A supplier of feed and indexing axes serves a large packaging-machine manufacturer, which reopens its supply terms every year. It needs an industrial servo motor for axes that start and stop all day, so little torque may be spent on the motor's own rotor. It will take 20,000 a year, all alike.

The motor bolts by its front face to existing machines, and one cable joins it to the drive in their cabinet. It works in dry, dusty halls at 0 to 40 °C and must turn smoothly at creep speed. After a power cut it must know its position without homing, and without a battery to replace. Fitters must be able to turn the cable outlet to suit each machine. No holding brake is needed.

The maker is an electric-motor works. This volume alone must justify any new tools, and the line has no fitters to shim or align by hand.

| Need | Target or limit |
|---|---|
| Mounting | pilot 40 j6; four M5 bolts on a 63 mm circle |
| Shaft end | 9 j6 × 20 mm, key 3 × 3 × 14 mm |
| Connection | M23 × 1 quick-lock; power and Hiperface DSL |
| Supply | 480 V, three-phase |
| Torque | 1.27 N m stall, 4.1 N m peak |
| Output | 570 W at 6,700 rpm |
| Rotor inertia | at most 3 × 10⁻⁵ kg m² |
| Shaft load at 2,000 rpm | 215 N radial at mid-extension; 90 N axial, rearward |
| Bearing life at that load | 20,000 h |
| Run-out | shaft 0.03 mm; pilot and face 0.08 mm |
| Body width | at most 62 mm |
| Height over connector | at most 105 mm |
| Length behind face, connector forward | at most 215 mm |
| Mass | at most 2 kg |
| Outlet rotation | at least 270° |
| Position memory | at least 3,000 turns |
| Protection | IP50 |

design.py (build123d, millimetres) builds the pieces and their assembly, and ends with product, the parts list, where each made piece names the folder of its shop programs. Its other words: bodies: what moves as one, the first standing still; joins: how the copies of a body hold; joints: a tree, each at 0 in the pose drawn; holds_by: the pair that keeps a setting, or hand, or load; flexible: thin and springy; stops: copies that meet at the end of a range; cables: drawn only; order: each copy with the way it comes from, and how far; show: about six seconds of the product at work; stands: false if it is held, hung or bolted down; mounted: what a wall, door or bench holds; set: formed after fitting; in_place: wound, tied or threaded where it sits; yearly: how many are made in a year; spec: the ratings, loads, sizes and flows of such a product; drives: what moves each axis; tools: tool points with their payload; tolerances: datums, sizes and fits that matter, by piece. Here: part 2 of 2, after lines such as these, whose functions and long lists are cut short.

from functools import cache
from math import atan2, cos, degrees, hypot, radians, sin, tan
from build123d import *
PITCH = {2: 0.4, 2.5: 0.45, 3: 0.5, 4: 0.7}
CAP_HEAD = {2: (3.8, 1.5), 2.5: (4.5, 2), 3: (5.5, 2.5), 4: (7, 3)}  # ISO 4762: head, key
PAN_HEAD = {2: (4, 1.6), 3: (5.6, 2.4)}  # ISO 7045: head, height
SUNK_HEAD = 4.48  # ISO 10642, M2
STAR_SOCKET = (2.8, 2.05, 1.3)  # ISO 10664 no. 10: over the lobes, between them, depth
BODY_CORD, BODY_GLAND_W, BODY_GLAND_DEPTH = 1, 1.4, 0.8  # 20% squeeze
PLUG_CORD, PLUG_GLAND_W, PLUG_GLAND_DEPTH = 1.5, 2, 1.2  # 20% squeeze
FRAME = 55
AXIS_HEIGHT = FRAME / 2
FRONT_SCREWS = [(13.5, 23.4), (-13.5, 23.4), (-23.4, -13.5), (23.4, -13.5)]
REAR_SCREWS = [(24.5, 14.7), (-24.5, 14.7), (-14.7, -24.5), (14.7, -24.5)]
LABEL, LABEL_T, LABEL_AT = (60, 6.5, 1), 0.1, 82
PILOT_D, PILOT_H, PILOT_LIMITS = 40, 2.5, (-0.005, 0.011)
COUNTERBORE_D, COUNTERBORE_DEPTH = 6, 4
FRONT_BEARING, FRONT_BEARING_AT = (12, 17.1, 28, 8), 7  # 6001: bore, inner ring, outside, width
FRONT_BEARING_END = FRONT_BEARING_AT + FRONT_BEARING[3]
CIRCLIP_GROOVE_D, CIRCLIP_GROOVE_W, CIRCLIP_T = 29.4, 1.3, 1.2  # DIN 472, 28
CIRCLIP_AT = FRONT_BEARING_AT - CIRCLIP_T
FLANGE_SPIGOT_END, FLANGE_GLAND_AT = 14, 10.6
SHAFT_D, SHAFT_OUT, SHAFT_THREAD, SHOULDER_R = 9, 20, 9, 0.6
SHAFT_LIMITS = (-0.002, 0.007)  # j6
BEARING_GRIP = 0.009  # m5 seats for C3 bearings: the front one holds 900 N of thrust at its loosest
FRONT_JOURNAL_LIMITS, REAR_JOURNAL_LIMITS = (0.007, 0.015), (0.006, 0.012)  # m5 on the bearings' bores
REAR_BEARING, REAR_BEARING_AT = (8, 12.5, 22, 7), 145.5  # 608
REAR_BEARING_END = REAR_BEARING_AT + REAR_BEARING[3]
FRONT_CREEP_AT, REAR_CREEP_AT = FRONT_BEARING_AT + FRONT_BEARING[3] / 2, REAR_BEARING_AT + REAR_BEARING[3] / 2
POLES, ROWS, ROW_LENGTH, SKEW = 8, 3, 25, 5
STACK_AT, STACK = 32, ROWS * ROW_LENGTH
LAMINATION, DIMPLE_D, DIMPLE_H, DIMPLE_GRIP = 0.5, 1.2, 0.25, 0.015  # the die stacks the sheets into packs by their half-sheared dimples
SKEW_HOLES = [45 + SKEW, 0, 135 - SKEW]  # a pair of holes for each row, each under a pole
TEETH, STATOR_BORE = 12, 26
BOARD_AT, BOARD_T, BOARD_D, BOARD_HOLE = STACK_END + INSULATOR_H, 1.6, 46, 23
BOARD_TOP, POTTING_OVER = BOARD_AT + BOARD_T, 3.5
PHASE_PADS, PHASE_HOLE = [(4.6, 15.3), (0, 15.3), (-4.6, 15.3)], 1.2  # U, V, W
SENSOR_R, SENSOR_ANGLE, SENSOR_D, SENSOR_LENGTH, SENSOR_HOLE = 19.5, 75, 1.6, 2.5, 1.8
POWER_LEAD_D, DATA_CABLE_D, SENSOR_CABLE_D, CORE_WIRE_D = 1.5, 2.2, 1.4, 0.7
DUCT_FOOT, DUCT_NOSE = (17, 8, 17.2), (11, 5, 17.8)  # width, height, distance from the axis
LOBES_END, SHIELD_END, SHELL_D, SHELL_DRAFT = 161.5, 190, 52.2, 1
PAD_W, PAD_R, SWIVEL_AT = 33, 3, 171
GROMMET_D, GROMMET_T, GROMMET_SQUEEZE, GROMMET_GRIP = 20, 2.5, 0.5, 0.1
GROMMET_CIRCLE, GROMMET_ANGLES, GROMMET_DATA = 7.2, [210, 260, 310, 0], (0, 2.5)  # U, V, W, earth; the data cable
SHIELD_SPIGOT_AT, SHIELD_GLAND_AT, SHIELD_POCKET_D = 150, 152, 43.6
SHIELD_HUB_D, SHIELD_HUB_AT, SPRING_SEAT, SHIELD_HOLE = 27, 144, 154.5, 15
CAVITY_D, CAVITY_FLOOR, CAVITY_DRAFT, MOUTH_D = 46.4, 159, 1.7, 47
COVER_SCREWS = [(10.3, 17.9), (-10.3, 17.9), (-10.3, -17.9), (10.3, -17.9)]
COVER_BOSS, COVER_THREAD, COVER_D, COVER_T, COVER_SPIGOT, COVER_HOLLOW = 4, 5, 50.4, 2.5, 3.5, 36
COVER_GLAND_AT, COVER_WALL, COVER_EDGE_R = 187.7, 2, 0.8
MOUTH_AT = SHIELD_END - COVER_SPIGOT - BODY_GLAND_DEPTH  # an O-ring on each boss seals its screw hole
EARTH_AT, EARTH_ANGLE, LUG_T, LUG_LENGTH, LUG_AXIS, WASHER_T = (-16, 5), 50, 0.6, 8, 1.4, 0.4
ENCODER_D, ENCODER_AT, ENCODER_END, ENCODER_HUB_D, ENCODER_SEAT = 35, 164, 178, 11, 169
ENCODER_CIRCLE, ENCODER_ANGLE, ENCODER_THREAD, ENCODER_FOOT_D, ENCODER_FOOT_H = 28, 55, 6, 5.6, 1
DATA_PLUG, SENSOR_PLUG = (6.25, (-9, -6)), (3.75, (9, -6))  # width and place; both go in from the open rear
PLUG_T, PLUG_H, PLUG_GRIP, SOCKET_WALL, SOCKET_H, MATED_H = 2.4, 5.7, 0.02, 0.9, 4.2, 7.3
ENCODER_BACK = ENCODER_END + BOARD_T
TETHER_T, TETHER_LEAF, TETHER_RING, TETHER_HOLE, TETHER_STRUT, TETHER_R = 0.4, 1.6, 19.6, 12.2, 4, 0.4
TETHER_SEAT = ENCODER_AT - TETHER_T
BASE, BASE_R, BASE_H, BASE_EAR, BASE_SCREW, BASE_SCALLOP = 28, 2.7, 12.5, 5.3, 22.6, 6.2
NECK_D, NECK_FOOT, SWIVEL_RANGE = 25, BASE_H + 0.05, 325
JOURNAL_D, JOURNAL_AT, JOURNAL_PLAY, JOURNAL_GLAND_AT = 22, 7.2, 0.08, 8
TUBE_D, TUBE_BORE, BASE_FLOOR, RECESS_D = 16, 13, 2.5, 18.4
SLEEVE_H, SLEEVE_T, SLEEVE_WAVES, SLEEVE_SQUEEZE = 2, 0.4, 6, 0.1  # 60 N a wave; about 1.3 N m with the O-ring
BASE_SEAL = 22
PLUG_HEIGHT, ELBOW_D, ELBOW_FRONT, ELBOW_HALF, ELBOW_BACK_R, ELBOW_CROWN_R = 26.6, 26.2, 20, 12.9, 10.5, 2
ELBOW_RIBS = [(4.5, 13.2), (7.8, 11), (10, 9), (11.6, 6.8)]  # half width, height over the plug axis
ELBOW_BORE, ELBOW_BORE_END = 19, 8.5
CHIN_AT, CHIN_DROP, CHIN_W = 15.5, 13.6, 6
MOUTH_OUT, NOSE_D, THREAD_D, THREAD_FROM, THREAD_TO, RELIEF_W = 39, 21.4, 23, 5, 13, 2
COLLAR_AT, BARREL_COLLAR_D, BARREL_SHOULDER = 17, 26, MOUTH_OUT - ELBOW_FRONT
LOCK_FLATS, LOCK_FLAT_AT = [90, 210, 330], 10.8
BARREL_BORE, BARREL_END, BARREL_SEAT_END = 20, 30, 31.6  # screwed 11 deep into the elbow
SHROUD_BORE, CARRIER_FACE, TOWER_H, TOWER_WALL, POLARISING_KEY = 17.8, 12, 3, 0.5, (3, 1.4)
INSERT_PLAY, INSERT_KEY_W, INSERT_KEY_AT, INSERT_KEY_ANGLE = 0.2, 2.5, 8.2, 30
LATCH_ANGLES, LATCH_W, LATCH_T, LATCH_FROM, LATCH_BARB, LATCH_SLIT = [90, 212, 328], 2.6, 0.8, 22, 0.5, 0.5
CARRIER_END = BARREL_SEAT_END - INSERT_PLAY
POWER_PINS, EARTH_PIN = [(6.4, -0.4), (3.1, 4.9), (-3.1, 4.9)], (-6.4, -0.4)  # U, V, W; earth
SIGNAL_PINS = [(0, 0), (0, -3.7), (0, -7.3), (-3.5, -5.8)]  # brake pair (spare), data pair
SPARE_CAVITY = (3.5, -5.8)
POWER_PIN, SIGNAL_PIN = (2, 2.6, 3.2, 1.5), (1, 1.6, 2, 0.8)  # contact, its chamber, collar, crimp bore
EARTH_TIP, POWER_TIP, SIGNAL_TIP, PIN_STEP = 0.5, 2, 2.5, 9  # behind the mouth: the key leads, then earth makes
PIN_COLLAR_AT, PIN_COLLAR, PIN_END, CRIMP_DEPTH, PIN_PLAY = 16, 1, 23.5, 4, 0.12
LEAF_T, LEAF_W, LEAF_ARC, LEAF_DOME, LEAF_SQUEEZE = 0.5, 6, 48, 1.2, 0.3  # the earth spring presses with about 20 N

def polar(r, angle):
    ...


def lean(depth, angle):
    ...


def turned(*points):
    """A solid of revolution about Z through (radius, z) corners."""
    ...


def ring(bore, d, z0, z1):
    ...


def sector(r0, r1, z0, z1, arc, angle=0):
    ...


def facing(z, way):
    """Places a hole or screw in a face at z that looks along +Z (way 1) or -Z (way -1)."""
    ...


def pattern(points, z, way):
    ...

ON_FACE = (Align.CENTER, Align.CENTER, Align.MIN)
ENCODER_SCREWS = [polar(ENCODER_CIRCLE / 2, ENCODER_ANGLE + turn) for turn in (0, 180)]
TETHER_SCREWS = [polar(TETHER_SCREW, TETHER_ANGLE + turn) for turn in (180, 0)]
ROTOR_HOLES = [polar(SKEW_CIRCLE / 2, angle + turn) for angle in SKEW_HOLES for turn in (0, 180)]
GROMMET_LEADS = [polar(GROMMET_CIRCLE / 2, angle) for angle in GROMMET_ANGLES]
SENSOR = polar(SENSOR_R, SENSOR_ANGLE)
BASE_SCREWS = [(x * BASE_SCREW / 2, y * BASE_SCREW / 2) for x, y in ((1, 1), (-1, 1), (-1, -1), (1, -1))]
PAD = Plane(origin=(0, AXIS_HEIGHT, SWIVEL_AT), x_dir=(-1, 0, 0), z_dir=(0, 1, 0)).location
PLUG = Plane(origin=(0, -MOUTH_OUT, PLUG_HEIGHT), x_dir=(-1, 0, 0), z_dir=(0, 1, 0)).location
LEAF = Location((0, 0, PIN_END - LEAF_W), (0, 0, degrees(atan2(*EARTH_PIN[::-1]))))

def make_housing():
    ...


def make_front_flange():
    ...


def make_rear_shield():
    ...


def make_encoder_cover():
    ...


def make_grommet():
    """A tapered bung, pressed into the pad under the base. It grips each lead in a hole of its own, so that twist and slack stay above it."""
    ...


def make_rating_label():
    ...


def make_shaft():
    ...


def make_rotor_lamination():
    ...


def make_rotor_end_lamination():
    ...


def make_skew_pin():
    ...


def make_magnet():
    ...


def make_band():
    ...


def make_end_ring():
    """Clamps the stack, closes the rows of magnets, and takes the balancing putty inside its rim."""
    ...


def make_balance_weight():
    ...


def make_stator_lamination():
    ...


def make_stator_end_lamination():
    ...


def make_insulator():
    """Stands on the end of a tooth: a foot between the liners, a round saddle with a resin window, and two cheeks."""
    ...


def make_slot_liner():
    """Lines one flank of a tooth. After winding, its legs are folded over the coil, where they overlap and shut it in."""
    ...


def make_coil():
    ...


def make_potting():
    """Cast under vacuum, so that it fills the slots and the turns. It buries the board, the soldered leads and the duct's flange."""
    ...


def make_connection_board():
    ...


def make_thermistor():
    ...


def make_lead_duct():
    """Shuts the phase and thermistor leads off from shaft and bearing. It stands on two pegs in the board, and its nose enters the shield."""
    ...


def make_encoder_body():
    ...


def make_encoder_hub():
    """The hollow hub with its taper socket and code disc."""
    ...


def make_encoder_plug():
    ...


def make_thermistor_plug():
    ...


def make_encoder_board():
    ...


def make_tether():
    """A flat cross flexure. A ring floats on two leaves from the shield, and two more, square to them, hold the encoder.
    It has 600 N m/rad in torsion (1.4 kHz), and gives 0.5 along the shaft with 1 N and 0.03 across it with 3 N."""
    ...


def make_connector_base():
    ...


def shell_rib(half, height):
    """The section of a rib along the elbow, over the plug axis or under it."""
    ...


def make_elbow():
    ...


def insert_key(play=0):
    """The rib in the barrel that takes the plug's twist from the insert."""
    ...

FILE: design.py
def make_barrel():
    nose, thread, collar, relief_end = NOSE_D / 2, THREAD_D / 2, BARREL_COLLAR_D / 2, THREAD_TO + RELIEF_W
    with BuildPart() as part:
        add(turned((0, 0), (nose - 0.2, 0), (nose, 0.2), (nose, THREAD_FROM), (thread, THREAD_FROM + 0.8), (thread, relief_end + 0.6),
                   (collar, COLLAR_AT), (collar, BARREL_SHOULDER), (thread, BARREL_SHOULDER), (thread, BARREL_END), (0, BARREL_END)))
        with BuildSketch(Plane.XY.offset(COLLAR_AT)):  # the hood's crest and chin run on over the collar
            add([shell_rib(*ELBOW_RIBS[0]), shell_rib(CHIN_W / 2, -CHIN_DROP)])
        extrude(amount=BARREL_SHOULDER - COLLAR_AT)
        add(ring(0, BARREL_BORE, 0, COLLAR_AT), mode=Mode.SUBTRACT)
        Hole(ELBOW_BORE / 2)
        add(insert_key())
        add(ring(NOSE_D, FRAME, THREAD_TO, relief_end), mode=Mode.SUBTRACT)
        with Locations([Rot(Z=angle) * Pos(X=LOCK_FLAT_AT) for angle in LOCK_FLATS]):
            Box(2, BASE, THREAD_TO + 1, align=(Align.MIN, Align.CENTER, Align.MIN), mode=Mode.SUBTRACT)
        with BuildSketch(Plane.XZ):  # tapped for the locking screw
            with Locations((0, MOUTH_OUT - CHIN_AT)):
                Circle(1)
        extrude(amount=BASE, mode=Mode.SUBTRACT)
    return part.part


def make_contact_carrier():
    """Each contact has a chamber of its own, with a tower in front: creepage from a phase is 9 at the face and 18 at the back."""
    shroud, seat, bore = (BARREL_BORE - INSERT_PLAY) / 2, (ELBOW_BORE - INSERT_PLAY) / 2, SHROUD_BORE / 2
    with BuildPart() as latch:
        with BuildSketch(Plane.XZ):
            Polygon((seat - LATCH_T, LATCH_FROM), (seat - 0.1, LATCH_FROM), (seat - 0.1, BARREL_END), (seat + LATCH_BARB, BARREL_END),
                    (seat - 0.2, CARRIER_END), (seat - LATCH_T, CARRIER_END), align=None)
        extrude(amount=LATCH_W / 2, both=True)
    with BuildPart() as part:
        add(turned((0, CARRIER_FACE), (bore - 0.15, CARRIER_FACE), (bore, 0), (shroud, 0), (shroud, COLLAR_AT), (seat, COLLAR_AT),
                   (seat, CARRIER_END), (0, CARRIER_END)))
        with BuildSketch(Plane(facing(CARRIER_FACE, -1))):
            with Locations((0, bore - 0.2)):
                Rectangle(*POLARISING_KEY)
        extrude(amount=CARRIER_FACE, taper=0.6)
        for places, (_, chamber, collar, _) in (([*POWER_PINS, EARTH_PIN], POWER_PIN), ([*SIGNAL_PINS, SPARE_CAVITY], SIGNAL_PIN)):
            with Locations(places):
                add(ring(0, chamber + 2 * TOWER_WALL, CARRIER_FACE - TOWER_H, CARRIER_FACE))
                Hole(chamber / 2)
                add(ring(0, collar, PIN_COLLAR_AT, PIN_COLLAR_AT + PIN_COLLAR), mode=Mode.SUBTRACT)  # the contact's latch
        add(insert_key(INSERT_PLAY / 2), mode=Mode.SUBTRACT)
        with Locations([Rot(Z=angle) for angle in LATCH_ANGLES]):
            with Locations((seat, 0, LATCH_FROM)):
                Box(2 * (LATCH_T + LATCH_SLIT), LATCH_W + 2 * LATCH_SLIT, CARRIER_END, align=ON_FACE, mode=Mode.SUBTRACT)
            add(latch.part)
        with Locations(LEAF):  # the earth spring's bed
            add(sector(seat - 2.5 * LEAF_T, BASE, 0, LEAF_W, LEAF_ARC + 10, -LEAF_ARC / 2), mode=Mode.SUBTRACT)
            add(make_earth_spring(), mode=Mode.SUBTRACT)
    return part.part


def make_earth_spring():
    """Grips the earth pin in its sleeve; the dome on its curved leaf presses on the barrel's bore and earths the shell."""
    pin_at, body, leaf = hypot(*EARTH_PIN), (POWER_PIN[1] - PIN_PLAY) / 2, ELBOW_BORE / 2 - INSERT_PLAY
    with BuildPart() as part:
        with Locations((*polar(ELBOW_BORE / 2 + LEAF_SQUEEZE - LEAF_DOME, 8 - LEAF_ARC), LEAF_W / 2)):
            Sphere(LEAF_DOME)
        add(ring(0, 2 * leaf, 0, LEAF_W), mode=Mode.SUBTRACT)
        add(sector(leaf - LEAF_T, leaf, 0, LEAF_W, LEAF_ARC + 4, -LEAF_ARC / 2))
        with BuildSketch():
            with Locations((pin_at, 0)):
                Circle(body + LEAF_T)
                Rectangle(leaf - LEAF_T / 2 - pin_at, LEAF_T, align=(Align.MIN, Align.CENTER))
                Circle(body, mode=Mode.SUBTRACT)
        extrude(amount=LEAF_W)
    return part.part


def pin(tip, contact, chamber, collar, bore):
    body, collar_end = (chamber - PIN_PLAY) / 2, PIN_COLLAR_AT + PIN_COLLAR
    with BuildPart() as part:
        with BuildSketch(Plane.XZ):
            with BuildLine():
                RadiusArc((contact / 2, tip + contact / 2), (0, tip), contact / 2)
                Polyline((contact / 2, tip + contact / 2), (contact / 2, PIN_STEP), (body, PIN_STEP + 1), (body, PIN_COLLAR_AT),
                         (collar / 2, PIN_COLLAR_AT), (collar / 2, collar_end), (body, collar_end), (body, PIN_END), (bore / 2, PIN_END),
                         (bore / 2, PIN_END - CRIMP_DEPTH), (0, PIN_END - CRIMP_DEPTH - lean(bore / 2, 20)), (0, tip))
            make_face()
        revolve(axis=Axis.Z)
    return part.part


def make_earth_pin():
    return pin(EARTH_TIP, *POWER_PIN)


def make_power_pin():
    return pin(POWER_TIP, *POWER_PIN)


def make_signal_pin():
    return pin(SIGNAL_TIP, *SIGNAL_PIN)


def make_friction_sleeve():
    """A wavy ring of spring steel, squeezed between the bare neck and base: it holds the setting, and bonds the two."""
    inner, outer, steps = (TUBE_D - SLEEVE_SQUEEZE) / 2, (RECESS_D + SLEEVE_SQUEEZE) / 2 - SLEEVE_T, 8 * SLEEVE_WAVES
    waves = [inner + (outer - inner) * (1 + cos(radians(45 * k))) / 2 for k in range(steps)]
    with BuildPart() as part:
        with BuildSketch():
            for wall, mode in ((SLEEVE_T, Mode.ADD), (0, Mode.SUBTRACT)):
                with BuildLine():
                    Spline([polar(r + wall, 360 * k / steps) for k, r in enumerate(waves)], periodic=True)
                make_face(mode=mode)
        extrude(amount=SLEEVE_H, dir=(0, 0, 1))
    return part.part


# ---------------------------------------------------------------- standard parts

def shank(d, length):
    return [(d / 2, 0.12 * d - length), (0.38 * d, -length), (0, -length)]


def socket(key, top, depth):
    with BuildPart() as part:
        with BuildSketch(Plane.XY.offset(top)):
            RegularPolygon(key / 2, 6, major_radius=False)
        extrude(amount=-depth)
    return part.part


def make_cap_screw(d, length):
    head, key = CAP_HEAD[d]
    with BuildPart() as part:
        add(turned((0, d), (head / 2 - 0.1 * d, d), (head / 2, 0.9 * d), (head / 2, 0), (d / 2, 0), *shank(d, length)))
        add(socket(key, d, 0.55 * d), mode=Mode.SUBTRACT)
    return part.part


def make_star_screw(d, length):
    """ISO 14579: a cap screw with a hexalobular socket."""
    head, (over, between, depth) = CAP_HEAD[d][0], STAR_SOCKET
    with BuildPart() as part:
        add(turned((0, d), (head / 2, d), (head / 2, 0), (d / 2, 0), *shank(d, length)))
        fillet(part.edges().sort_by(Axis.Z)[-1], 0.2 * d)
        with BuildSketch(Plane.XY.offset(d)):
            Circle(over / 2)
            with PolarLocations(between / 2 + over / 5, 6):
                Circle(over / 5, mode=Mode.SUBTRACT)
        extrude(amount=-depth, mode=Mode.SUBTRACT)
    return part.part


def make_pan_screw(d, length):
    head, height = PAN_HEAD[d]
    with BuildPart() as part:
        add(turned((0, height), (head / 2, height), (head / 2, 0), (d / 2, 0), *shank(d, length)))
        fillet(part.edges().sort_by(Axis.Z)[-1], height / 2)
        with Locations((0, 0, height)), PolarLocations(0, 2, angular_range=180):
            Box(d, 0.2 * d, height, mode=Mode.SUBTRACT)
    return part.part


def make_sunk_screw(d, length):
    with BuildPart() as part:
        add(turned((0, 0), (SUNK_HEAD / 2, 0), (d / 2, (d - SUNK_HEAD) / 2), *shank(d, length)))
        add(socket(1.3, 0, 0.8), mode=Mode.SUBTRACT)
    return part.part


def ball_track(bore, shoulder, outside, width):
    with BuildPart() as part:
        with Locations((0, 0, width / 2)):
            Torus((bore + outside) / 4, 0.29 * (outside - bore) / 2)
    return part.part


def make_inner_ring(bore, shoulder, outside, width):
    with BuildPart() as part:
        add(ring(bore, shoulder, 0, width))
        chamfer(part.edges().filter_by(GeomType.CIRCLE).group_by(SortBy.RADIUS)[0], 0.3)
        add(ball_track(bore, shoulder, outside, width), mode=Mode.SUBTRACT)
    return part.part


def make_outer_ring(bore, shoulder, outside, width):
    with BuildPart() as part:
        add(ring(shoulder + 0.1, outside, 0, width))
        chamfer(part.edges().filter_by(GeomType.CIRCLE).group_by(SortBy.RADIUS)[-1], 0.3)
        add(ball_track(bore, shoulder, outside, width))
        for z in (0, width - 0.4):  # the seals lie below the ring's faces
            add(ring(0, outside - 4, z, z + 0.4), mode=Mode.SUBTRACT)
    return part.part


def make_circlip():
    eyes = [polar(12, 90 + side * 20) for side in (-1, 1)]
    with BuildPart() as part:
        with BuildSketch():
            Circle(CIRCLIP_GROOVE_D / 2)
            with Locations((0, 0.6)):
                Circle(12.4, mode=Mode.SUBTRACT)
            Polygon((0, 0), polar(20, 70), polar(20, 110), align=None, mode=Mode.SUBTRACT)
            with Locations(eyes):
                Circle(2)
                Circle(1, mode=Mode.SUBTRACT)
        extrude(amount=CIRCLIP_T)
    return part.part


def make_wave_spring():
    """Three waves of 0.3 strip, as fitted."""
    rise = SPRING_SEAT - REAR_BEARING_END - 0.3
    with BuildPart() as wave:
        for angle in range(0, 121, 10):
            with BuildSketch(Plane.XZ.rotated((0, 0, angle))):
                with Locations((9.7, 0.15 + rise * (1 - cos(radians(3 * angle))) / 2)):
                    Rectangle(2.4, 0.3)
        loft()
    with BuildPart() as part:
        with PolarLocations(0, 3):
            add(wave.part)
    return part.part


def make_o_ring(bore, cord):
    with BuildPart() as part:
        Torus((bore + cord) / 2, cord / 2)
    return part.part


def make_lock_washer():
    """Pressed flat, as fitted."""
    with BuildPart() as part:
        with BuildSketch():
            Circle(3)
            Circle(1.6, mode=Mode.SUBTRACT)
            with PolarLocations(3, 9):
                Rectangle(1.4, 0.2, mode=Mode.SUBTRACT)
        extrude(amount=WASHER_T)
    return part.part


def make_earth_lug():
    with BuildPart() as part:
        with BuildSketch():
            Circle(2.8)
            Rectangle(LUG_LENGTH, 2, align=(Align.MIN, Align.CENTER))
            Circle(1.6, mode=Mode.SUBTRACT)
        extrude(amount=LUG_T)
        with BuildSketch(Plane.YZ.offset(LUG_LENGTH)):
            with Locations((0, LUG_AXIS)):
                Circle(1.3)
                Circle(0.75, mode=Mode.SUBTRACT)
        extrude(amount=-4)
    return part.part


# ---------------------------------------------------------------- assembly

MOTOR = Plane(origin=(0, 0, AXIS_HEIGHT), x_dir=(-1, 0, 0), z_dir=(0, 1, 0)).location
SWIVEL = MOTOR * PAD
MOUTH = SWIVEL * PLUG
SHEETS, ROW_SHEETS = (round(length / LAMINATION) - 1 for length in (STACK, ROW_LENGTH))  # in a pack, before its end sheet


def along(z, angle=0):
    return MOTOR * Location((0, 0, z), (0, 0, angle))


if __name__ == "__main__":
    teeth = [along(STACK_AT, 360 / TEETH * k) for k in range(TEETH)]
    ends = [Rot(X=180), Pos(Z=STACK)]
    rows = [along(STACK_AT + ROW_LENGTH * row, -hole) for row, hole in enumerate(SKEW_HOLES)]
    flanks = [Location((0, 0, STACK / 2), (turn, 0, 0)) for turn in (0, 180)]
    stator_end, rotor_end, skew_pin = make_stator_end_lamination(), make_rotor_end_lamination(), make_skew_pin()
    stator_lamination, rotor_lamination, magnet = make_stator_lamination(), make_rotor_lamination(), make_magnet()
    insulator, liner, coil = make_insulator(), make_slot_liner(), make_coil()
    end_ring, weight = make_end_ring(), make_balance_weight()
    power_pin, signal_pin, end_seal = make_power_pin(), make_signal_pin(), make_o_ring(45, BODY_CORD)
    front_screw, rear_screw, base_screw = make_star_screw(3, 12), make_cap_screw(2.5, 12), make_cap_screw(3, 10)
    cover_screw, tether_screw, pan_screw = make_sunk_screw(2, 10), make_cap_screw(2, 5), make_pan_screw(3, 5)
    screw_seal = make_o_ring(2, BODY_CORD)
    assembly = Compound(children=[
        MOTOR * make_housing(),  # Housing-1
        MOTOR * make_front_flange(),  # Front flange-1
        MOTOR * make_rear_shield(),  # Rear shield-1
        MOTOR * make_encoder_cover(),  # Encoder cover-1
        MOTOR * Location((-FRAME / 2, 0, LABEL_AT), (0, -90, 0)) * make_rating_label(),  # Rating label-1
        *[MOTOR * place * front_screw for place in pattern(FRONT_SCREWS, COUNTERBORE_DEPTH, -1)],  # Flange screw
        *[MOTOR * place * rear_screw for place in pattern(REAR_SCREWS, LOBES_END, 1)],  # Shield screw
        *[MOTOR * place * cover_screw for place in pattern(COVER_SCREWS, SHIELD_END + COVER_T, 1)],  # Cover screw
        *[along(z + BODY_GLAND_W / 2) * end_seal for z in (FLANGE_GLAND_AT, COVER_GLAND_AT)],  # End O-ring
        along(SHIELD_GLAND_AT + BODY_GLAND_W / 2) * make_o_ring(47, BODY_CORD),  # Shield O-ring-1
        *[MOTOR * place * screw_seal for place in pattern(COVER_SCREWS, MOUTH_AT + BODY_GLAND_DEPTH / 2, 1)],  # Boss O-ring
        *[tooth * Pos(Z=LAMINATION * k) * stator_lamination for tooth in teeth for k in range(SHEETS)],  # Stator lamination
        *[tooth * Pos(Z=STACK - LAMINATION) * stator_end for tooth in teeth],  # Stator end lamination
        *[tooth * end * insulator for tooth in teeth for end in ends],  # Insulator
        *[tooth * flank * liner for tooth in teeth for flank in flanks],  # Slot liner
        *[tooth * coil for tooth in teeth],  # Stator coil
        along(STACK_AT) * make_potting(),  # Potting-1
        along(BOARD_AT) * make_connection_board(),  # Connection board-1
        along(BOARD_AT, SENSOR_ANGLE) * Pos(X=SENSOR_R) * make_thermistor(),  # Thermistor-1
        along(BOARD_TOP) * make_lead_duct(),  # Lead duct-1
        MOTOR * make_shaft(),  # Shaft-1
        *[row * Pos(Z=LAMINATION * k) * rotor_lamination for row in rows for k in range(ROW_SHEETS)],  # Rotor lamination
        *[row * Pos(Z=ROW_LENGTH - LAMINATION) * rotor_end for row in rows],  # Rotor end lamination
        *[rows[0] * Pos(x, y) * skew_pin for x, y in ROTOR_HOLES[:2]],  # Skew pin
        *[row * Rot(Z=360 / POLES * k) * magnet for row in rows for k in range(POLES)],  # Rotor magnet
        along(STACK_AT) * make_band(),  # Rotor band-1
        *[along(STACK_AT) * end * end_ring for end in ends],  # Rotor end ring
        *[along(STACK_AT) * end * weight for end in ends],  # Balance putty
        along(FRONT_BEARING_AT) * make_inner_ring(*FRONT_BEARING),  # Front bearing inner-1
        along(FRONT_BEARING_AT) * make_outer_ring(*FRONT_BEARING),  # Front bearing outer-1
        along(CIRCLIP_AT, 205) * make_circlip(),  # Circlip-1
        along(REAR_BEARING_AT) * make_inner_ring(*REAR_BEARING),  # Rear bearing inner-1
        along(REAR_BEARING_AT) * make_outer_ring(*REAR_BEARING),  # Rear bearing outer-1
        along(REAR_BEARING_END) * make_wave_spring(),  # Wave spring-1
        along(FRONT_CREEP_AT) * make_o_ring(FRONT_BEARING[2], BODY_CORD),  # Front seat O-ring-1
        along(REAR_CREEP_AT) * make_o_ring(REAR_BEARING[2], BODY_CORD),  # Rear seat O-ring-1
        MOTOR * make_encoder_body(),  # Encoder body-1
        MOTOR * make_encoder_board(),  # Encoder board-1
        MOTOR * make_encoder_hub(),  # Encoder hub-1
        MOTOR * make_encoder_plug(),  # Encoder plug-1
        MOTOR * make_thermistor_plug(),  # Thermistor plug-1
        along(ENCODER_SEAT) * make_cap_screw(4, 10),  # Hub screw-1
        along(TETHER_SEAT) * make_tether(),  # Tether-1
        *[MOTOR * place * pan_screw for place in pattern(ENCODER_SCREWS, ENCODER_AT - TETHER_T, -1)],  # Encoder screw
        *[MOTOR * place * tether_screw for place in pattern(TETHER_SCREWS, TETHER_SEAT + TETHER_T, 1)],  # Tether screw
        MOTOR * Location((*EARTH_AT, CAVITY_FLOOR), (0, 0, EARTH_ANGLE)) * make_earth_lug(),  # Earth lug-1
        MOTOR * Pos(*EARTH_AT, CAVITY_FLOOR + LUG_T) * make_lock_washer(),  # Lock washer-1
        MOTOR * Pos(*EARTH_AT, CAVITY_FLOOR + LUG_T + WASHER_T) * pan_screw,  # Earth screw-1
        SWIVEL * Pos(Z=-GROMMET_T) * make_grommet(),  # Grommet-1
        SWIVEL * make_connector_base(),  # Connector base-1
        *[SWIVEL * place * base_screw for place in pattern(BASE_SCREWS, BASE_EAR, 1)],  # Base screw
        SWIVEL * Pos(Z=PLUG_GLAND_DEPTH / 2) * make_o_ring(BASE_SEAL, PLUG_CORD),  # Base O-ring-1
        SWIVEL * Pos(Z=BASE_FLOOR) * make_friction_sleeve(),  # Friction sleeve-1
        SWIVEL * make_elbow(),  # Elbow-1
        SWIVEL * Pos(Z=JOURNAL_GLAND_AT + PLUG_GLAND_W / 2) * make_o_ring(19.5, PLUG_CORD),  # Swivel O-ring-1
        MOUTH * make_barrel(),  # Barrel-1
        MOUTH * make_contact_carrier(),  # Contact carrier-1
        MOUTH * LEAF * make_earth_spring(),  # Earth spring-1
        *[MOUTH * Pos(x, y) * power_pin for x, y in POWER_PINS],  # Power pin
        MOUTH * Pos(*EARTH_PIN) * make_earth_pin(),  # Earth pin-1
        *[MOUTH * Pos(x, y) * signal_pin for x, y in SIGNAL_PINS],  # Signal pin
        SWIVEL * Pos(Y=-CHIN_AT) * facing(PLUG_HEIGHT - CHIN_DROP, -1) * make_pan_screw(2, 4),  # Barrel screw-1
    ])


def copies(piece, count, first=1):
    return [f"{piece}-{k}" for k in range(first, first + count)]


def spot(frame, *point):
    """A point of the motor's, swivel's or plug's frame, in the product."""
    return [round(v, 2) for v in (frame * Pos(*point)).position]


def heading(frame, *way):
    return [round(b - a, 3) for a, b in zip(frame.position, (frame * Pos(*way)).position)]


def put(names, way, travel):
    return {"put": [names] if isinstance(names, str) else names, "from": way, "travel": travel}


def fit(nominal, limits, z, grip=0):
    """ISO 286 limits for a round face at z that is drawn larger than its nominal size by grip."""
    return {"at": [(nominal + grip) / 2, 0, z], "size": [round(limit - grip, 3) for limit in limits]}


def inside(point, way):
    return ["frame", spot(MOTOR, *point), heading(MOTOR, *way)]


def cable(d, colour, *through):
    return {"d": d, "finish": f"{colour} plastic", "through": list(through)}


def in_elbow(place, z):
    return ["elbow", spot(MOUTH, *place, z), REAR]


def through_grommet(hole):
    return [["frame", spot(SWIVEL, *hole, z), DOWN] for z in (1, 0.5 - GROMMET_T)]


def from_pin(place, hole):
    """A lead from a pin's crimp barrel, in a slack bow round the elbow and down the neck, and through its hole in the grommet."""
    bow = ["elbow", spot(SWIVEL, -0.72 * place[0], 2 + 0.4 * place[1], PLUG_HEIGHT - 8), DOWN]
    return [in_elbow(place, PIN_END - 1), in_elbow(place, CARRIER_END + 0.5), bow, *through_grommet(hole)]


def down_duct(x, pad, end):
    """A lead's straight run from the duct's nose into the potting."""
    return [inside(point, (0, 0, -1)) for point in ((x, DUCT_NOSE[2] + 0.4, CAVITY_FLOOR), (*pad, BOARD_TOP + POTTING_OVER), (*pad, end))]


def phase_lead(k, colour):
    return cable(POWER_LEAD_D, colour, *from_pin(POWER_PINS[k], GROMMET_LEADS[k]), *down_duct(1.2 - 2.2 * k, PHASE_PADS[k], BOARD_TOP))


def over_plug(plug, x=0):
    """Where a cable's jacket ends, beside its plug on the encoder."""
    return inside((plug[1][0] + x, plug[1][1] + 2.5, ENCODER_BACK + MATED_H + 2.3), (0, -1, 0))


def over_encoder(plug, x):
    """A cable's way round the encoder's rear edge and across its back: long enough to lay the plug outside the shield."""
    return [inside((x, ENCODER_D / 2 + 1.3, ENCODER_BACK + 0.3), (0, -0.1, 1)), inside((1.3 * x, 11.8, ENCODER_BACK + MATED_H + 0.5), (0, -1, 0.1)), over_plug(plug)]


def plug_cores(plug, *colours):
    poles = [k - (len(colours) - 1) / 2 for k in range(len(colours))]
    return [cable(CORE_WIRE_D, colour, over_plug(plug, CORE_WIRE_D * pole), inside((plug[1][0] + 1.25 * pole, plug[1][1], ENCODER_BACK + MATED_H), (0, 0, -1)))
            for pole, colour in zip(poles, colours)]


FRONT, REAR, UP, DOWN = [0, -1, 0], [0, 1, 0], [0, 0, 1], [0, 0, -1]
LOCKED = "with locking patch"  # DIN 267-28, all round, so that it also seals
ENCODER = "absolute multi-turn optical encoder 35 mm, 18 + 12 bit, Hiperface DSL, 7-12 V 1 W"
RECEPTACLE = "M23 quick-lock angled receptacle shell, rotatable 325 degrees with friction brake, IP67, 130 C"
INSERT = "M23 power connector insert, 4 + 5 poles, with crimp contacts and leading earth terminal, IEC 61984, 630 V 30 A, 130 C"
DATA_CORES = ["white", "light blue"]
rotor_packs = [[*copies("Rotor lamination", ROW_SHEETS, 1 + ROW_SHEETS * k), f"Rotor end lamination-{k + 1}"] for k in range(ROWS)]
tooth_sheets = [[*copies("Stator lamination", SHEETS, 1 + SHEETS * k), f"Stator end lamination-{k + 1}"] for k in range(TEETH)]
rotor_sheets, skew_pins, magnets = sum(rotor_packs, []), copies("Skew pin", 2), copies("Rotor magnet", ROWS * POLES)
coils, insulators, liners = copies("Stator coil", TEETH), copies("Insulator", 2 * TEETH), copies("Slot liner", 2 * TEETH)
end_rings, putty = copies("Rotor end ring", 2), copies("Balance putty", 2)
elbow = ["Elbow-1", "Swivel O-ring-1", "Barrel-1", "Barrel screw-1"]
insert = ["Contact carrier-1", "Earth spring-1", "Earth pin-1", *copies("Power pin", len(POWER_PINS)), *copies("Signal pin", len(SIGNAL_PINS))]
data_fork = in_elbow([sum(pair) / 2 for pair in zip(*SIGNAL_PINS[2:])], CARRIER_END + 3)
lug_way = polar(1, EARTH_ANGLE)
lug_mouth = (*(at + (LUG_LENGTH - 0.5) * way for at, way in zip(EARTH_AT, lug_way)), CAVITY_FLOOR + LUG_AXIS)

product = {
    "name": "Low-inertia AC servo motor, 63 mm frame",
    "yearly": 20000,
    "pieces": {
        "Housing": {"folder": "housing", "material": "aluminium 6063-T6", "finish": "#232323 paint"},
        "Front flange": {"folder": "front_flange", "material": "aluminium A380", "finish": "aluminium"},  # its rim is painted black
        "Rear shield": {"folder": "rear_shield", "material": "aluminium A380", "finish": "#232323 paint"},
        "Encoder cover": {"folder": "encoder_cover", "material": "aluminium A380", "finish": "#232323 paint"},
        "Rating label": {"folder": "rating_label", "material": "PET", "finish": "light grey plastic"},
        "Shaft": {"folder": "shaft", "material": "alloy steel 42CrMo4", "finish": "steel"},
        # All four laminations are stamped from strip to EN 10106 with a C-5 insulating coat.
        "Stator lamination": {"folder": "stator_lamination", "material": "electrical steel M400-50A", "finish": "steel"},
        "Rotor lamination": {"folder": "rotor_lamination", "material": "electrical steel M400-50A", "finish": "steel"},
        "Stator end lamination": {"folder": "stator_end_lamination", "material": "electrical steel M400-50A", "finish": "steel"},
        "Rotor end lamination": {"folder": "rotor_end_lamination", "material": "electrical steel M400-50A", "finish": "steel"},
        "Rotor end ring": {"folder": "rotor_end_ring", "material": "aluminium 6061-T6", "finish": "aluminium"},
        "Insulator": {"folder": "insulator", "material": "PPS-GF40", "finish": "black plastic"},
        "Slot liner": {"folder": "slot_liner", "material": "PET", "finish": "#e8dfc4 plastic", "set": True},
        "Lead duct": {"folder": "lead_duct", "material": "PPS-GF40", "finish": "black plastic"},
        "Connection board": {"folder": "connection_board", "material": "FR4", "finish": "green plastic"},
        "Tether": {"folder": "tether", "material": "stainless spring steel 301", "finish": "stainless steel"},
        "Grommet": {"folder": "grommet", "material": "silicone", "finish": "black rubber"},
        # The receptacle is a connector maker's approved catalogue item, which comes as a finished shell and an insert.
        "Connector base": {"bought": RECEPTACLE, "material": "zinc", "finish": "#232323 paint"},
        "Elbow": {"bought": RECEPTACLE, "material": "zinc", "finish": "#232323 paint", "threads": [
            {"male": False, "d": THREAD_D, "pitch": 1, "from": spot(PLUG, 0, 0, BARREL_SHOULDER), "to": spot(PLUG, 0, 0, BARREL_SEAT_END)}]},
        "Barrel": {"bought": RECEPTACLE, "material": "zinc", "finish": "nickel", "threads": [
            {"male": True, "d": THREAD_D, "pitch": 1, "from": [0, 0, BARREL_SHOULDER], "to": [0, 0, BARREL_END]}]},
        "Barrel screw": {"bought": RECEPTACLE, "material": "stainless steel 304", "finish": "stainless steel"},
        "Friction sleeve": {"bought": RECEPTACLE, "material": "stainless spring steel 301", "finish": "stainless steel", "flexible": True},
        "Swivel O-ring": {"bought": RECEPTACLE, "material": "rubber FKM", "finish": "black rubber"},
        "Contact carrier": {"bought": INSERT, "material": "PA6-GF30 V0", "finish": "#6e1a12 plastic"},
        "Earth spring": {"bought": INSERT, "material": "phosphor bronze", "finish": "nickel", "flexible": True},
        "Earth pin": {"bought": INSERT, "material": "brass C360", "finish": "gold"},
        "Power pin": {"bought": INSERT, "material": "brass C360", "finish": "gold"},
        "Signal pin": {"bought": INSERT, "material": "brass C360", "finish": "gold"},
        "Stator coil": {"bought": "enamelled copper winding wire 0.45, class 200, 50 turns", "material": "copper", "finish": "copper", "grams": 12.8},
        "Potting": {"bought": "heat-conducting epoxy resin for vacuum potting, class H", "material": "resin", "finish": "#8a5a22 plastic",
                    "grams": 44},  # with the 9 cm3 between the turns
        "Rotor magnet": {"bought": "arc magnet NdFeB N42SH, R12.2 x R9.75 x 37 deg x 24.8", "finish": "nickel", "grams": 3.3},
        "Skew pin": {"bought": "ground steel rod 1.5 h8 x 74.9, ends chamfered", "material": "tool steel O1", "finish": "steel"},
        "Rotor band": {"bought": "glass-fibre banding tape with epoxy, 0.3 thick", "finish": "#c9c7a0 plastic", "grams": 3.3},
        "Balance putty": {"bought": "two-part epoxy balancing putty", "finish": "blue plastic", "grams": 0.03},
        "Thermistor": {"bought": "thermistor bead 1.6 with twin lead, double sleeved for 4 kV", "finish": "black plastic"},
        "Encoder body": {"bought": ENCODER, "finish": "aluminium", "grams": 40, "threads": [
            {"male": False, "d": 3, "pitch": PITCH[3], "from": [x, y, ENCODER_AT], "to": [x, y, ENCODER_AT + ENCODER_THREAD]} for x, y in ENCODER_SCREWS]},
        "Encoder board": {"bought": ENCODER, "finish": "green plastic", "grams": 5},
        "Encoder hub": {"bought": ENCODER, "finish": "steel", "grams": 13},
        "Encoder plug": {"bought": "JST GH plug, 4 poles", "finish": "white plastic", "grams": 0.1},
        "Thermistor plug": {"bought": "JST GH plug, 2 poles", "finish": "white plastic", "grams": 0.1},
        "Earth lug": {"bought": "earth ring terminal DIN 46234 3-1", "material": "copper", "finish": "tin"},
        "Lock washer": {"bought": "serrated lock washer DIN 6798 A 3.2", "material": "spring steel", "finish": "zinc steel"},
        # Both bearings have two contact seals and C3 clearance.
        "Front bearing inner": {"bought": "BEARING 6001"},

        "Front bearing outer": {"bought": "BEARING 6001", "finish": "blackened steel"},
        "Rear bearing inner": {"bought": "BEARING 608"},
        "Rear bearing outer": {"bought": "BEARING 608"},
        "Circlip": {"bought": "internal circlip DIN 472 28 x 1.2", "material": "spring steel", "finish": "blackened steel", "flexible": True},
        "Wave spring": {"bought": "wave spring washer 21.8 x 17 x 0.3, 2.8 free, 40 N at 2", "material": "spring steel", "finish": "steel", "flexible": True},
        "End O-ring": {"bought": "ORING 45x1"},
        "Shield O-ring": {"bought": "ORING 47x1"},
        "Base O-ring": {"bought": "ORING 22x1.5"},
        "Front seat O-ring": {"bought": "ORING 28x1"},
        "Rear seat O-ring": {"bought": "ORING 22x1"},
        "Boss O-ring": {"bought": "ORING 2x1"},
        "Flange screw": {"bought": f"hexalobular socket cap screw ISO 14579 M3x12 {LOCKED}", "material": "bolt steel 23MnB4", "finish": "zinc steel",
                         "threads": [{"male": True, "d": 3, "pitch": PITCH[3], "from": [0, 0, 0], "to": [0, 0, -12]}]},
        "Shield screw": {"bought": f"ISO4762 M2.5x12 {LOCKED}", "finish": "zinc steel"},
        "Cover screw": {"bought": f"ISO10642 M2x10 {LOCKED}"},
        "Base screw": {"bought": f"ISO4762 M3x10 {LOCKED}", "finish": "zinc steel"},
        "Hub screw": {"bought": f"ISO4762 M4x10 {LOCKED}"},
        "Tether screw": {"bought": f"ISO4762 M2x5 {LOCKED}"},
        "Encoder screw": {"bought": f"ISO7045 M3x5 {LOCKED}"},
        "Earth screw": {"bought": "ISO7045 M3x5"},
    },
    "bodies": {
        "frame": ["Housing-1"],
        "rotor": ["Shaft-1", *rotor_sheets, *skew_pins, *magnets, "Rotor band-1", *end_rings, *putty,
                  "Front bearing inner-1", "Rear bearing inner-1", "Encoder hub-1", "Hub screw-1"],
        "elbow": [*elbow, *insert],
    },
    "joins": [
        *[[a, b, "press"] for sheets in [*tooth_sheets, *rotor_packs] for a, b in zip(sheets, sheets[1:])],
        *[[coils[k // 2], insulator, "tie"] for k, insulator in enumerate(insulators)],
        # Insulators and liners are trapped under the coil; their glue is the potting resin that soaks in later
        *[[tooth_sheets[k // 2][-(k % 2)], insulator, "glue"] for k, insulator in enumerate(insulators)],
        *[[coils[k // 2], liner, "glue"] for k, liner in enumerate(liners)],
        *[["Potting-1", copy, "glue"] for copy in ["Housing-1", "Connection board-1", "Lead duct-1", "Thermistor-1", *coils, *insulators]],
        *[[coil, "Connection board-1", "solder"] for coil in coils],
        *[[plug, "Encoder board-1", "press"] for plug in ("Encoder plug-1", "Thermistor plug-1")],  # each latches in its socket
        ["Rating label-1", "Housing-1", "glue"],
        *[[copy, "Shaft-1", "press"] for copy in ["Front bearing inner-1", "Rear bearing inner-1", *end_rings, *rotor_sheets]],
        # Each magnet is glued across the fifty laminations of its row
        *[[magnet, rotor_sheets[(2 * (k // POLES) + 1) * SHEETS // (2 * ROWS)], "magnet"] for k, magnet in enumerate(magnets)],
        *[["Rotor band-1", copy, "glue"] for copy in [*magnets, *end_rings]],
        *[[dab, end_ring, "glue"] for dab, end_ring in zip(putty, end_rings)],
        ["Grommet-1", "Rear shield-1", "press"],
        ["Contact carrier-1", "Barrel-1", "snap"],
    ],
    "joints": [
        {"name": "shaft", "type": "hinge", "on": "frame", "moves": "rotor", "at": spot(MOTOR, 0, 0, FRONT_BEARING_END), "axis": FRONT},
        {"name": "swivel", "type": "hinge", "on": "frame", "moves": "elbow", "at": spot(SWIVEL, 0, 0, JOURNAL_AT), "axis": UP,
         "range": [-SWIVEL_RANGE / 2, SWIVEL_RANGE / 2], "holds_by": ["Friction sleeve-1", "Elbow-1"]},
    ],
    "stops": [{"joint": "swivel", "at": side * SWIVEL_RANGE / 2, "between": ["Elbow-1", "Connector base-1"]} for side in (-1, 1)],
    "drives": [{"joint": "shaft", "by": [coils[0], magnets[0]], "rated": 1.27, "peak": 4.1, "speed": 6700 * 6, "brake": False}],
    "tools": [{"on": "Shaft-1", "at": spot(MOTOR, 0, 0, -SHAFT_OUT / 2), "payload_kg": 22}],  # a belt's pull of 215 N at 2,000 rpm
    # Power: three phases from the drive in its cabinet, to 480 V, 1.9 A rms at stall and 7 A rms peak, on 2 mm pins and AWG 20 leads
    #   (ETFE, 600 V, 200 C). These are soldered into the connection board, which joins four coils a phase in series and the phases in a star.
    # Earth: the long 2 mm pin, by a lead to a lug under its own screw in the rear shield. The connector's shell is bonded twice:
    #   by the pin's spring, and by the friction sleeve, the base and its four screws.
    # Feedback: 7 to 12 V, 0.15 A from the drive to the encoder's plug, on a screened twisted pair of 110 ohm in a 600 V FEP jacket;
    #   the screen ends on the plug's third pole. The thermistor has a plug of its own on the encoder.
    # Stop: fuses, current limit and safe torque-off are in the drive. There is no brake, and its two pins stay unwired.
    "cables": [
        *[phase_lead(k, colour) for k, colour in enumerate(("brown", "black", "blue"))],
        cable(POWER_LEAD_D, "green", *from_pin(EARTH_PIN, GROMMET_LEADS[-1]), inside((-4.8, 18.7, 165.5), (-0.25, -0.25, -1)),
              inside(lug_mouth, (-lug_way[0], -lug_way[1], 0))),
        *[cable(CORE_WIRE_D, colour, in_elbow(place, PIN_END - 1), in_elbow(place, CARRIER_END - 1), data_fork)
          for place, colour in zip(SIGNAL_PINS[2:], DATA_CORES)],
        cable(DATA_CABLE_D, "grey", data_fork, ["elbow", spot(SWIVEL, *GROMMET_DATA, BASE_H), DOWN], *through_grommet(GROMMET_DATA),
              *over_encoder(DATA_PLUG, -1)),
        *plug_cores(DATA_PLUG, *DATA_CORES, "grey"),
        cable(SENSOR_CABLE_D, "red", *[[body, at, REAR] for body, at, _ in down_duct(3.4, SENSOR, BOARD_AT - SENSOR_LENGTH / 2)[::-1]],
              inside((6, 18.4, SWIVEL_AT - 2), (0, 0, 1)), *over_encoder(SENSOR_PLUG, 5)),
        *plug_cores(SENSOR_PLUG, "red", "red"),
    ],
    "order": [
        *[{"group": f"tooth {k + 1}", "steps": [
            *[put(sheet, REAR, 5) for sheet in sheets],  # in the die, which delivers the finished pack
            put(insulators[2 * k], FRONT, 10),
            put(insulators[2 * k + 1], REAR, 10),
            *[put(liners[2 * k + n], heading(along(0, 360 / TEETH * k), 0, side, 0), 10) for n, side in enumerate((1, -1))],
            {"put": [coils[k]], "in_place": "wound"}]} for k, sheets in enumerate(tooth_sheets)],  # then the liners are folded shut
        {"group": "stator", "steps": [  # the twelve teeth close radially round a mandrel, all at once
            *[put(f"@tooth {k + 1}", REAR, 100) for k in range(TEETH)],
            put("Thermistor-1", REAR, 10),
            put("Connection board-1", REAR, 10),
            put("Lead duct-1", REAR, 10)]},  # slid down the leads once they are soldered in
        *[{"group": f"pack {k + 1}", "steps": [put(sheet, REAR, 5) for sheet in sheets]} for k, sheets in enumerate(rotor_packs)],  # in the die
        {"group": "core", "steps": [{"put": ["@pack 1"]}, put(skew_pins, REAR, 30), put("@pack 2", REAR, 55), put("@pack 3", REAR, 30)]},
        {"group": "rotor", "steps": [
            {"put": ["Shaft-1"]},
            *[put(copy, REAR, 140) for copy in [end_rings[0], "@core", end_rings[1]]],  # the core in one stroke, at 200 C
            *[put(magnet, heading(MOTOR, *polar(1, 360 / POLES * k - SKEW_HOLES[k // POLES]), 0), 10) for k, magnet in enumerate(magnets)],
            {"put": ["Rotor band-1"], "in_place": "wound"},
            put(putty[0], FRONT, 10),
            put(putty[1], REAR, 10),
            put(["Rear bearing inner-1", "Rear bearing outer-1"], REAR, 30)]},
        {"group": "drive end", "steps": [
            {"put": ["Front flange-1"]},
            put("Front seat O-ring-1", FRONT, 20),
            put(["Front bearing inner-1", "Front bearing outer-1"], FRONT, 25),
            put("Circlip-1", FRONT, 15),
            put("End O-ring-1", REAR, 15),
            put("@rotor", REAR, 45)]},
        {"group": "connector", "steps": [
            {"put": ["Connector base-1", "Friction sleeve-1", *elbow]},
            put("Base O-ring-1", DOWN, 5)]},
        {"group": "shield", "steps": [
            {"put": ["Rear shield-1"]},
            put("Shield O-ring-1", FRONT, 15),
            put("Wave spring-1", FRONT, 15),  # set in grease; the O-ring in front of it keeps it in
            put("Rear seat O-ring-1", FRONT, 15)]},
        {"group": "encoder", "steps": [
            {"put": ["Encoder body-1", "Encoder board-1", "Encoder hub-1"]},
            put("Tether-1", FRONT, 15),
            put(copies("Encoder screw", 2), FRONT, 15)]},
        {"put": ["Housing-1"]},
        put("@stator", REAR, 260),
        {"put": ["Potting-1"], "in_place": "poured"},  # under vacuum, round a mandrel that keeps the bore free
        put("@drive end", FRONT, 170),
        put(copies("Flange screw", 4), FRONT, 20),
        put("@shield", REAR, 25),  # along the leads' free ends, which run ahead through its window and pad
        put(copies("Shield screw", 4), REAR, 45),
        put("Earth lug-1", REAR, 35),
        put("Lock washer-1", REAR, 38),
        put("Earth screw-1", REAR, 45),
        put("Grommet-1", UP, 10),  # the leads are drawn taut through it
        put("@connector", UP, 20),
        put(copies("Base screw", 4), UP, 40),  # with the elbow swung clear of each in turn
        put(insert, FRONT, 40),  # its contacts are crimped on and latched in outside the barrel; the slack lies in the elbow
        put("@encoder", REAR, 70),
        put("Hub screw-1", REAR, 85),
        put(copies("Tether screw", 2), REAR, 80),
        put(["Encoder plug-1", "Thermistor plug-1"], REAR, 20),
        put(copies("Boss O-ring", 4), REAR, 85),  # held on the bosses by their grease
        {"group": "cover", "steps": [{"put": ["Encoder cover-1"]}, put("End O-ring-2", FRONT, 10)]},
        put("@cover", REAR, 95),
        put(copies("Cover screw", 4), REAR, 110),
        put("Rating label-1", [1, 0, 0], 5),
    ],
    "show": [
        {"move": {"shaft": 180}, "seconds": 0.8},
        {"move": {"swivel": -150}, "seconds": 1},
        {"move": {"swivel": 90}, "seconds": 1.2},
        {"move": {"swivel": 0}, "seconds": 0.6},
        {"move": {"shaft": 90}, "seconds": 0.4},
        {"move": {"shaft": 1080}, "seconds": 2.2, "steady": True},
    ],
    "stands": False,
    "mounted": ["Front flange-1"],
    "tolerances": {
        "Shaft": {"features": [
            fit(SHAFT_D, SHAFT_LIMITS, -SHAFT_OUT / 2),
            fit(FRONT_BEARING[0], FRONT_JOURNAL_LIMITS, FRONT_CREEP_AT, BEARING_GRIP),
            fit(REAR_BEARING[0], REAR_JOURNAL_LIMITS, REAR_CREEP_AT, BEARING_GRIP)]},
        "Front flange": {"features": [fit(PILOT_D, PILOT_LIMITS, -PILOT_H / 2)]},
    },
    "spec": {
        "grams": 1600, "size": [55, None, 95], "volts": 480, "watts": 570, "ip": 50,
        "mates": [["Front flange-1", "PCD 63"], ["Barrel-1", "M23x1"]],
        "loads": [{"on": "Shaft-1", "newtons": 215, "way": DOWN, "at": spot(MOTOR, 0, 0, -SHAFT_OUT / 2)},
                  {"on": "Shaft-1", "newtons": 90, "way": REAR, "at": spot(MOTOR, 0, 0, -SHAFT_OUT)},
                  {"joint": "shaft", "newton_metres": 4.1}],
    },
}
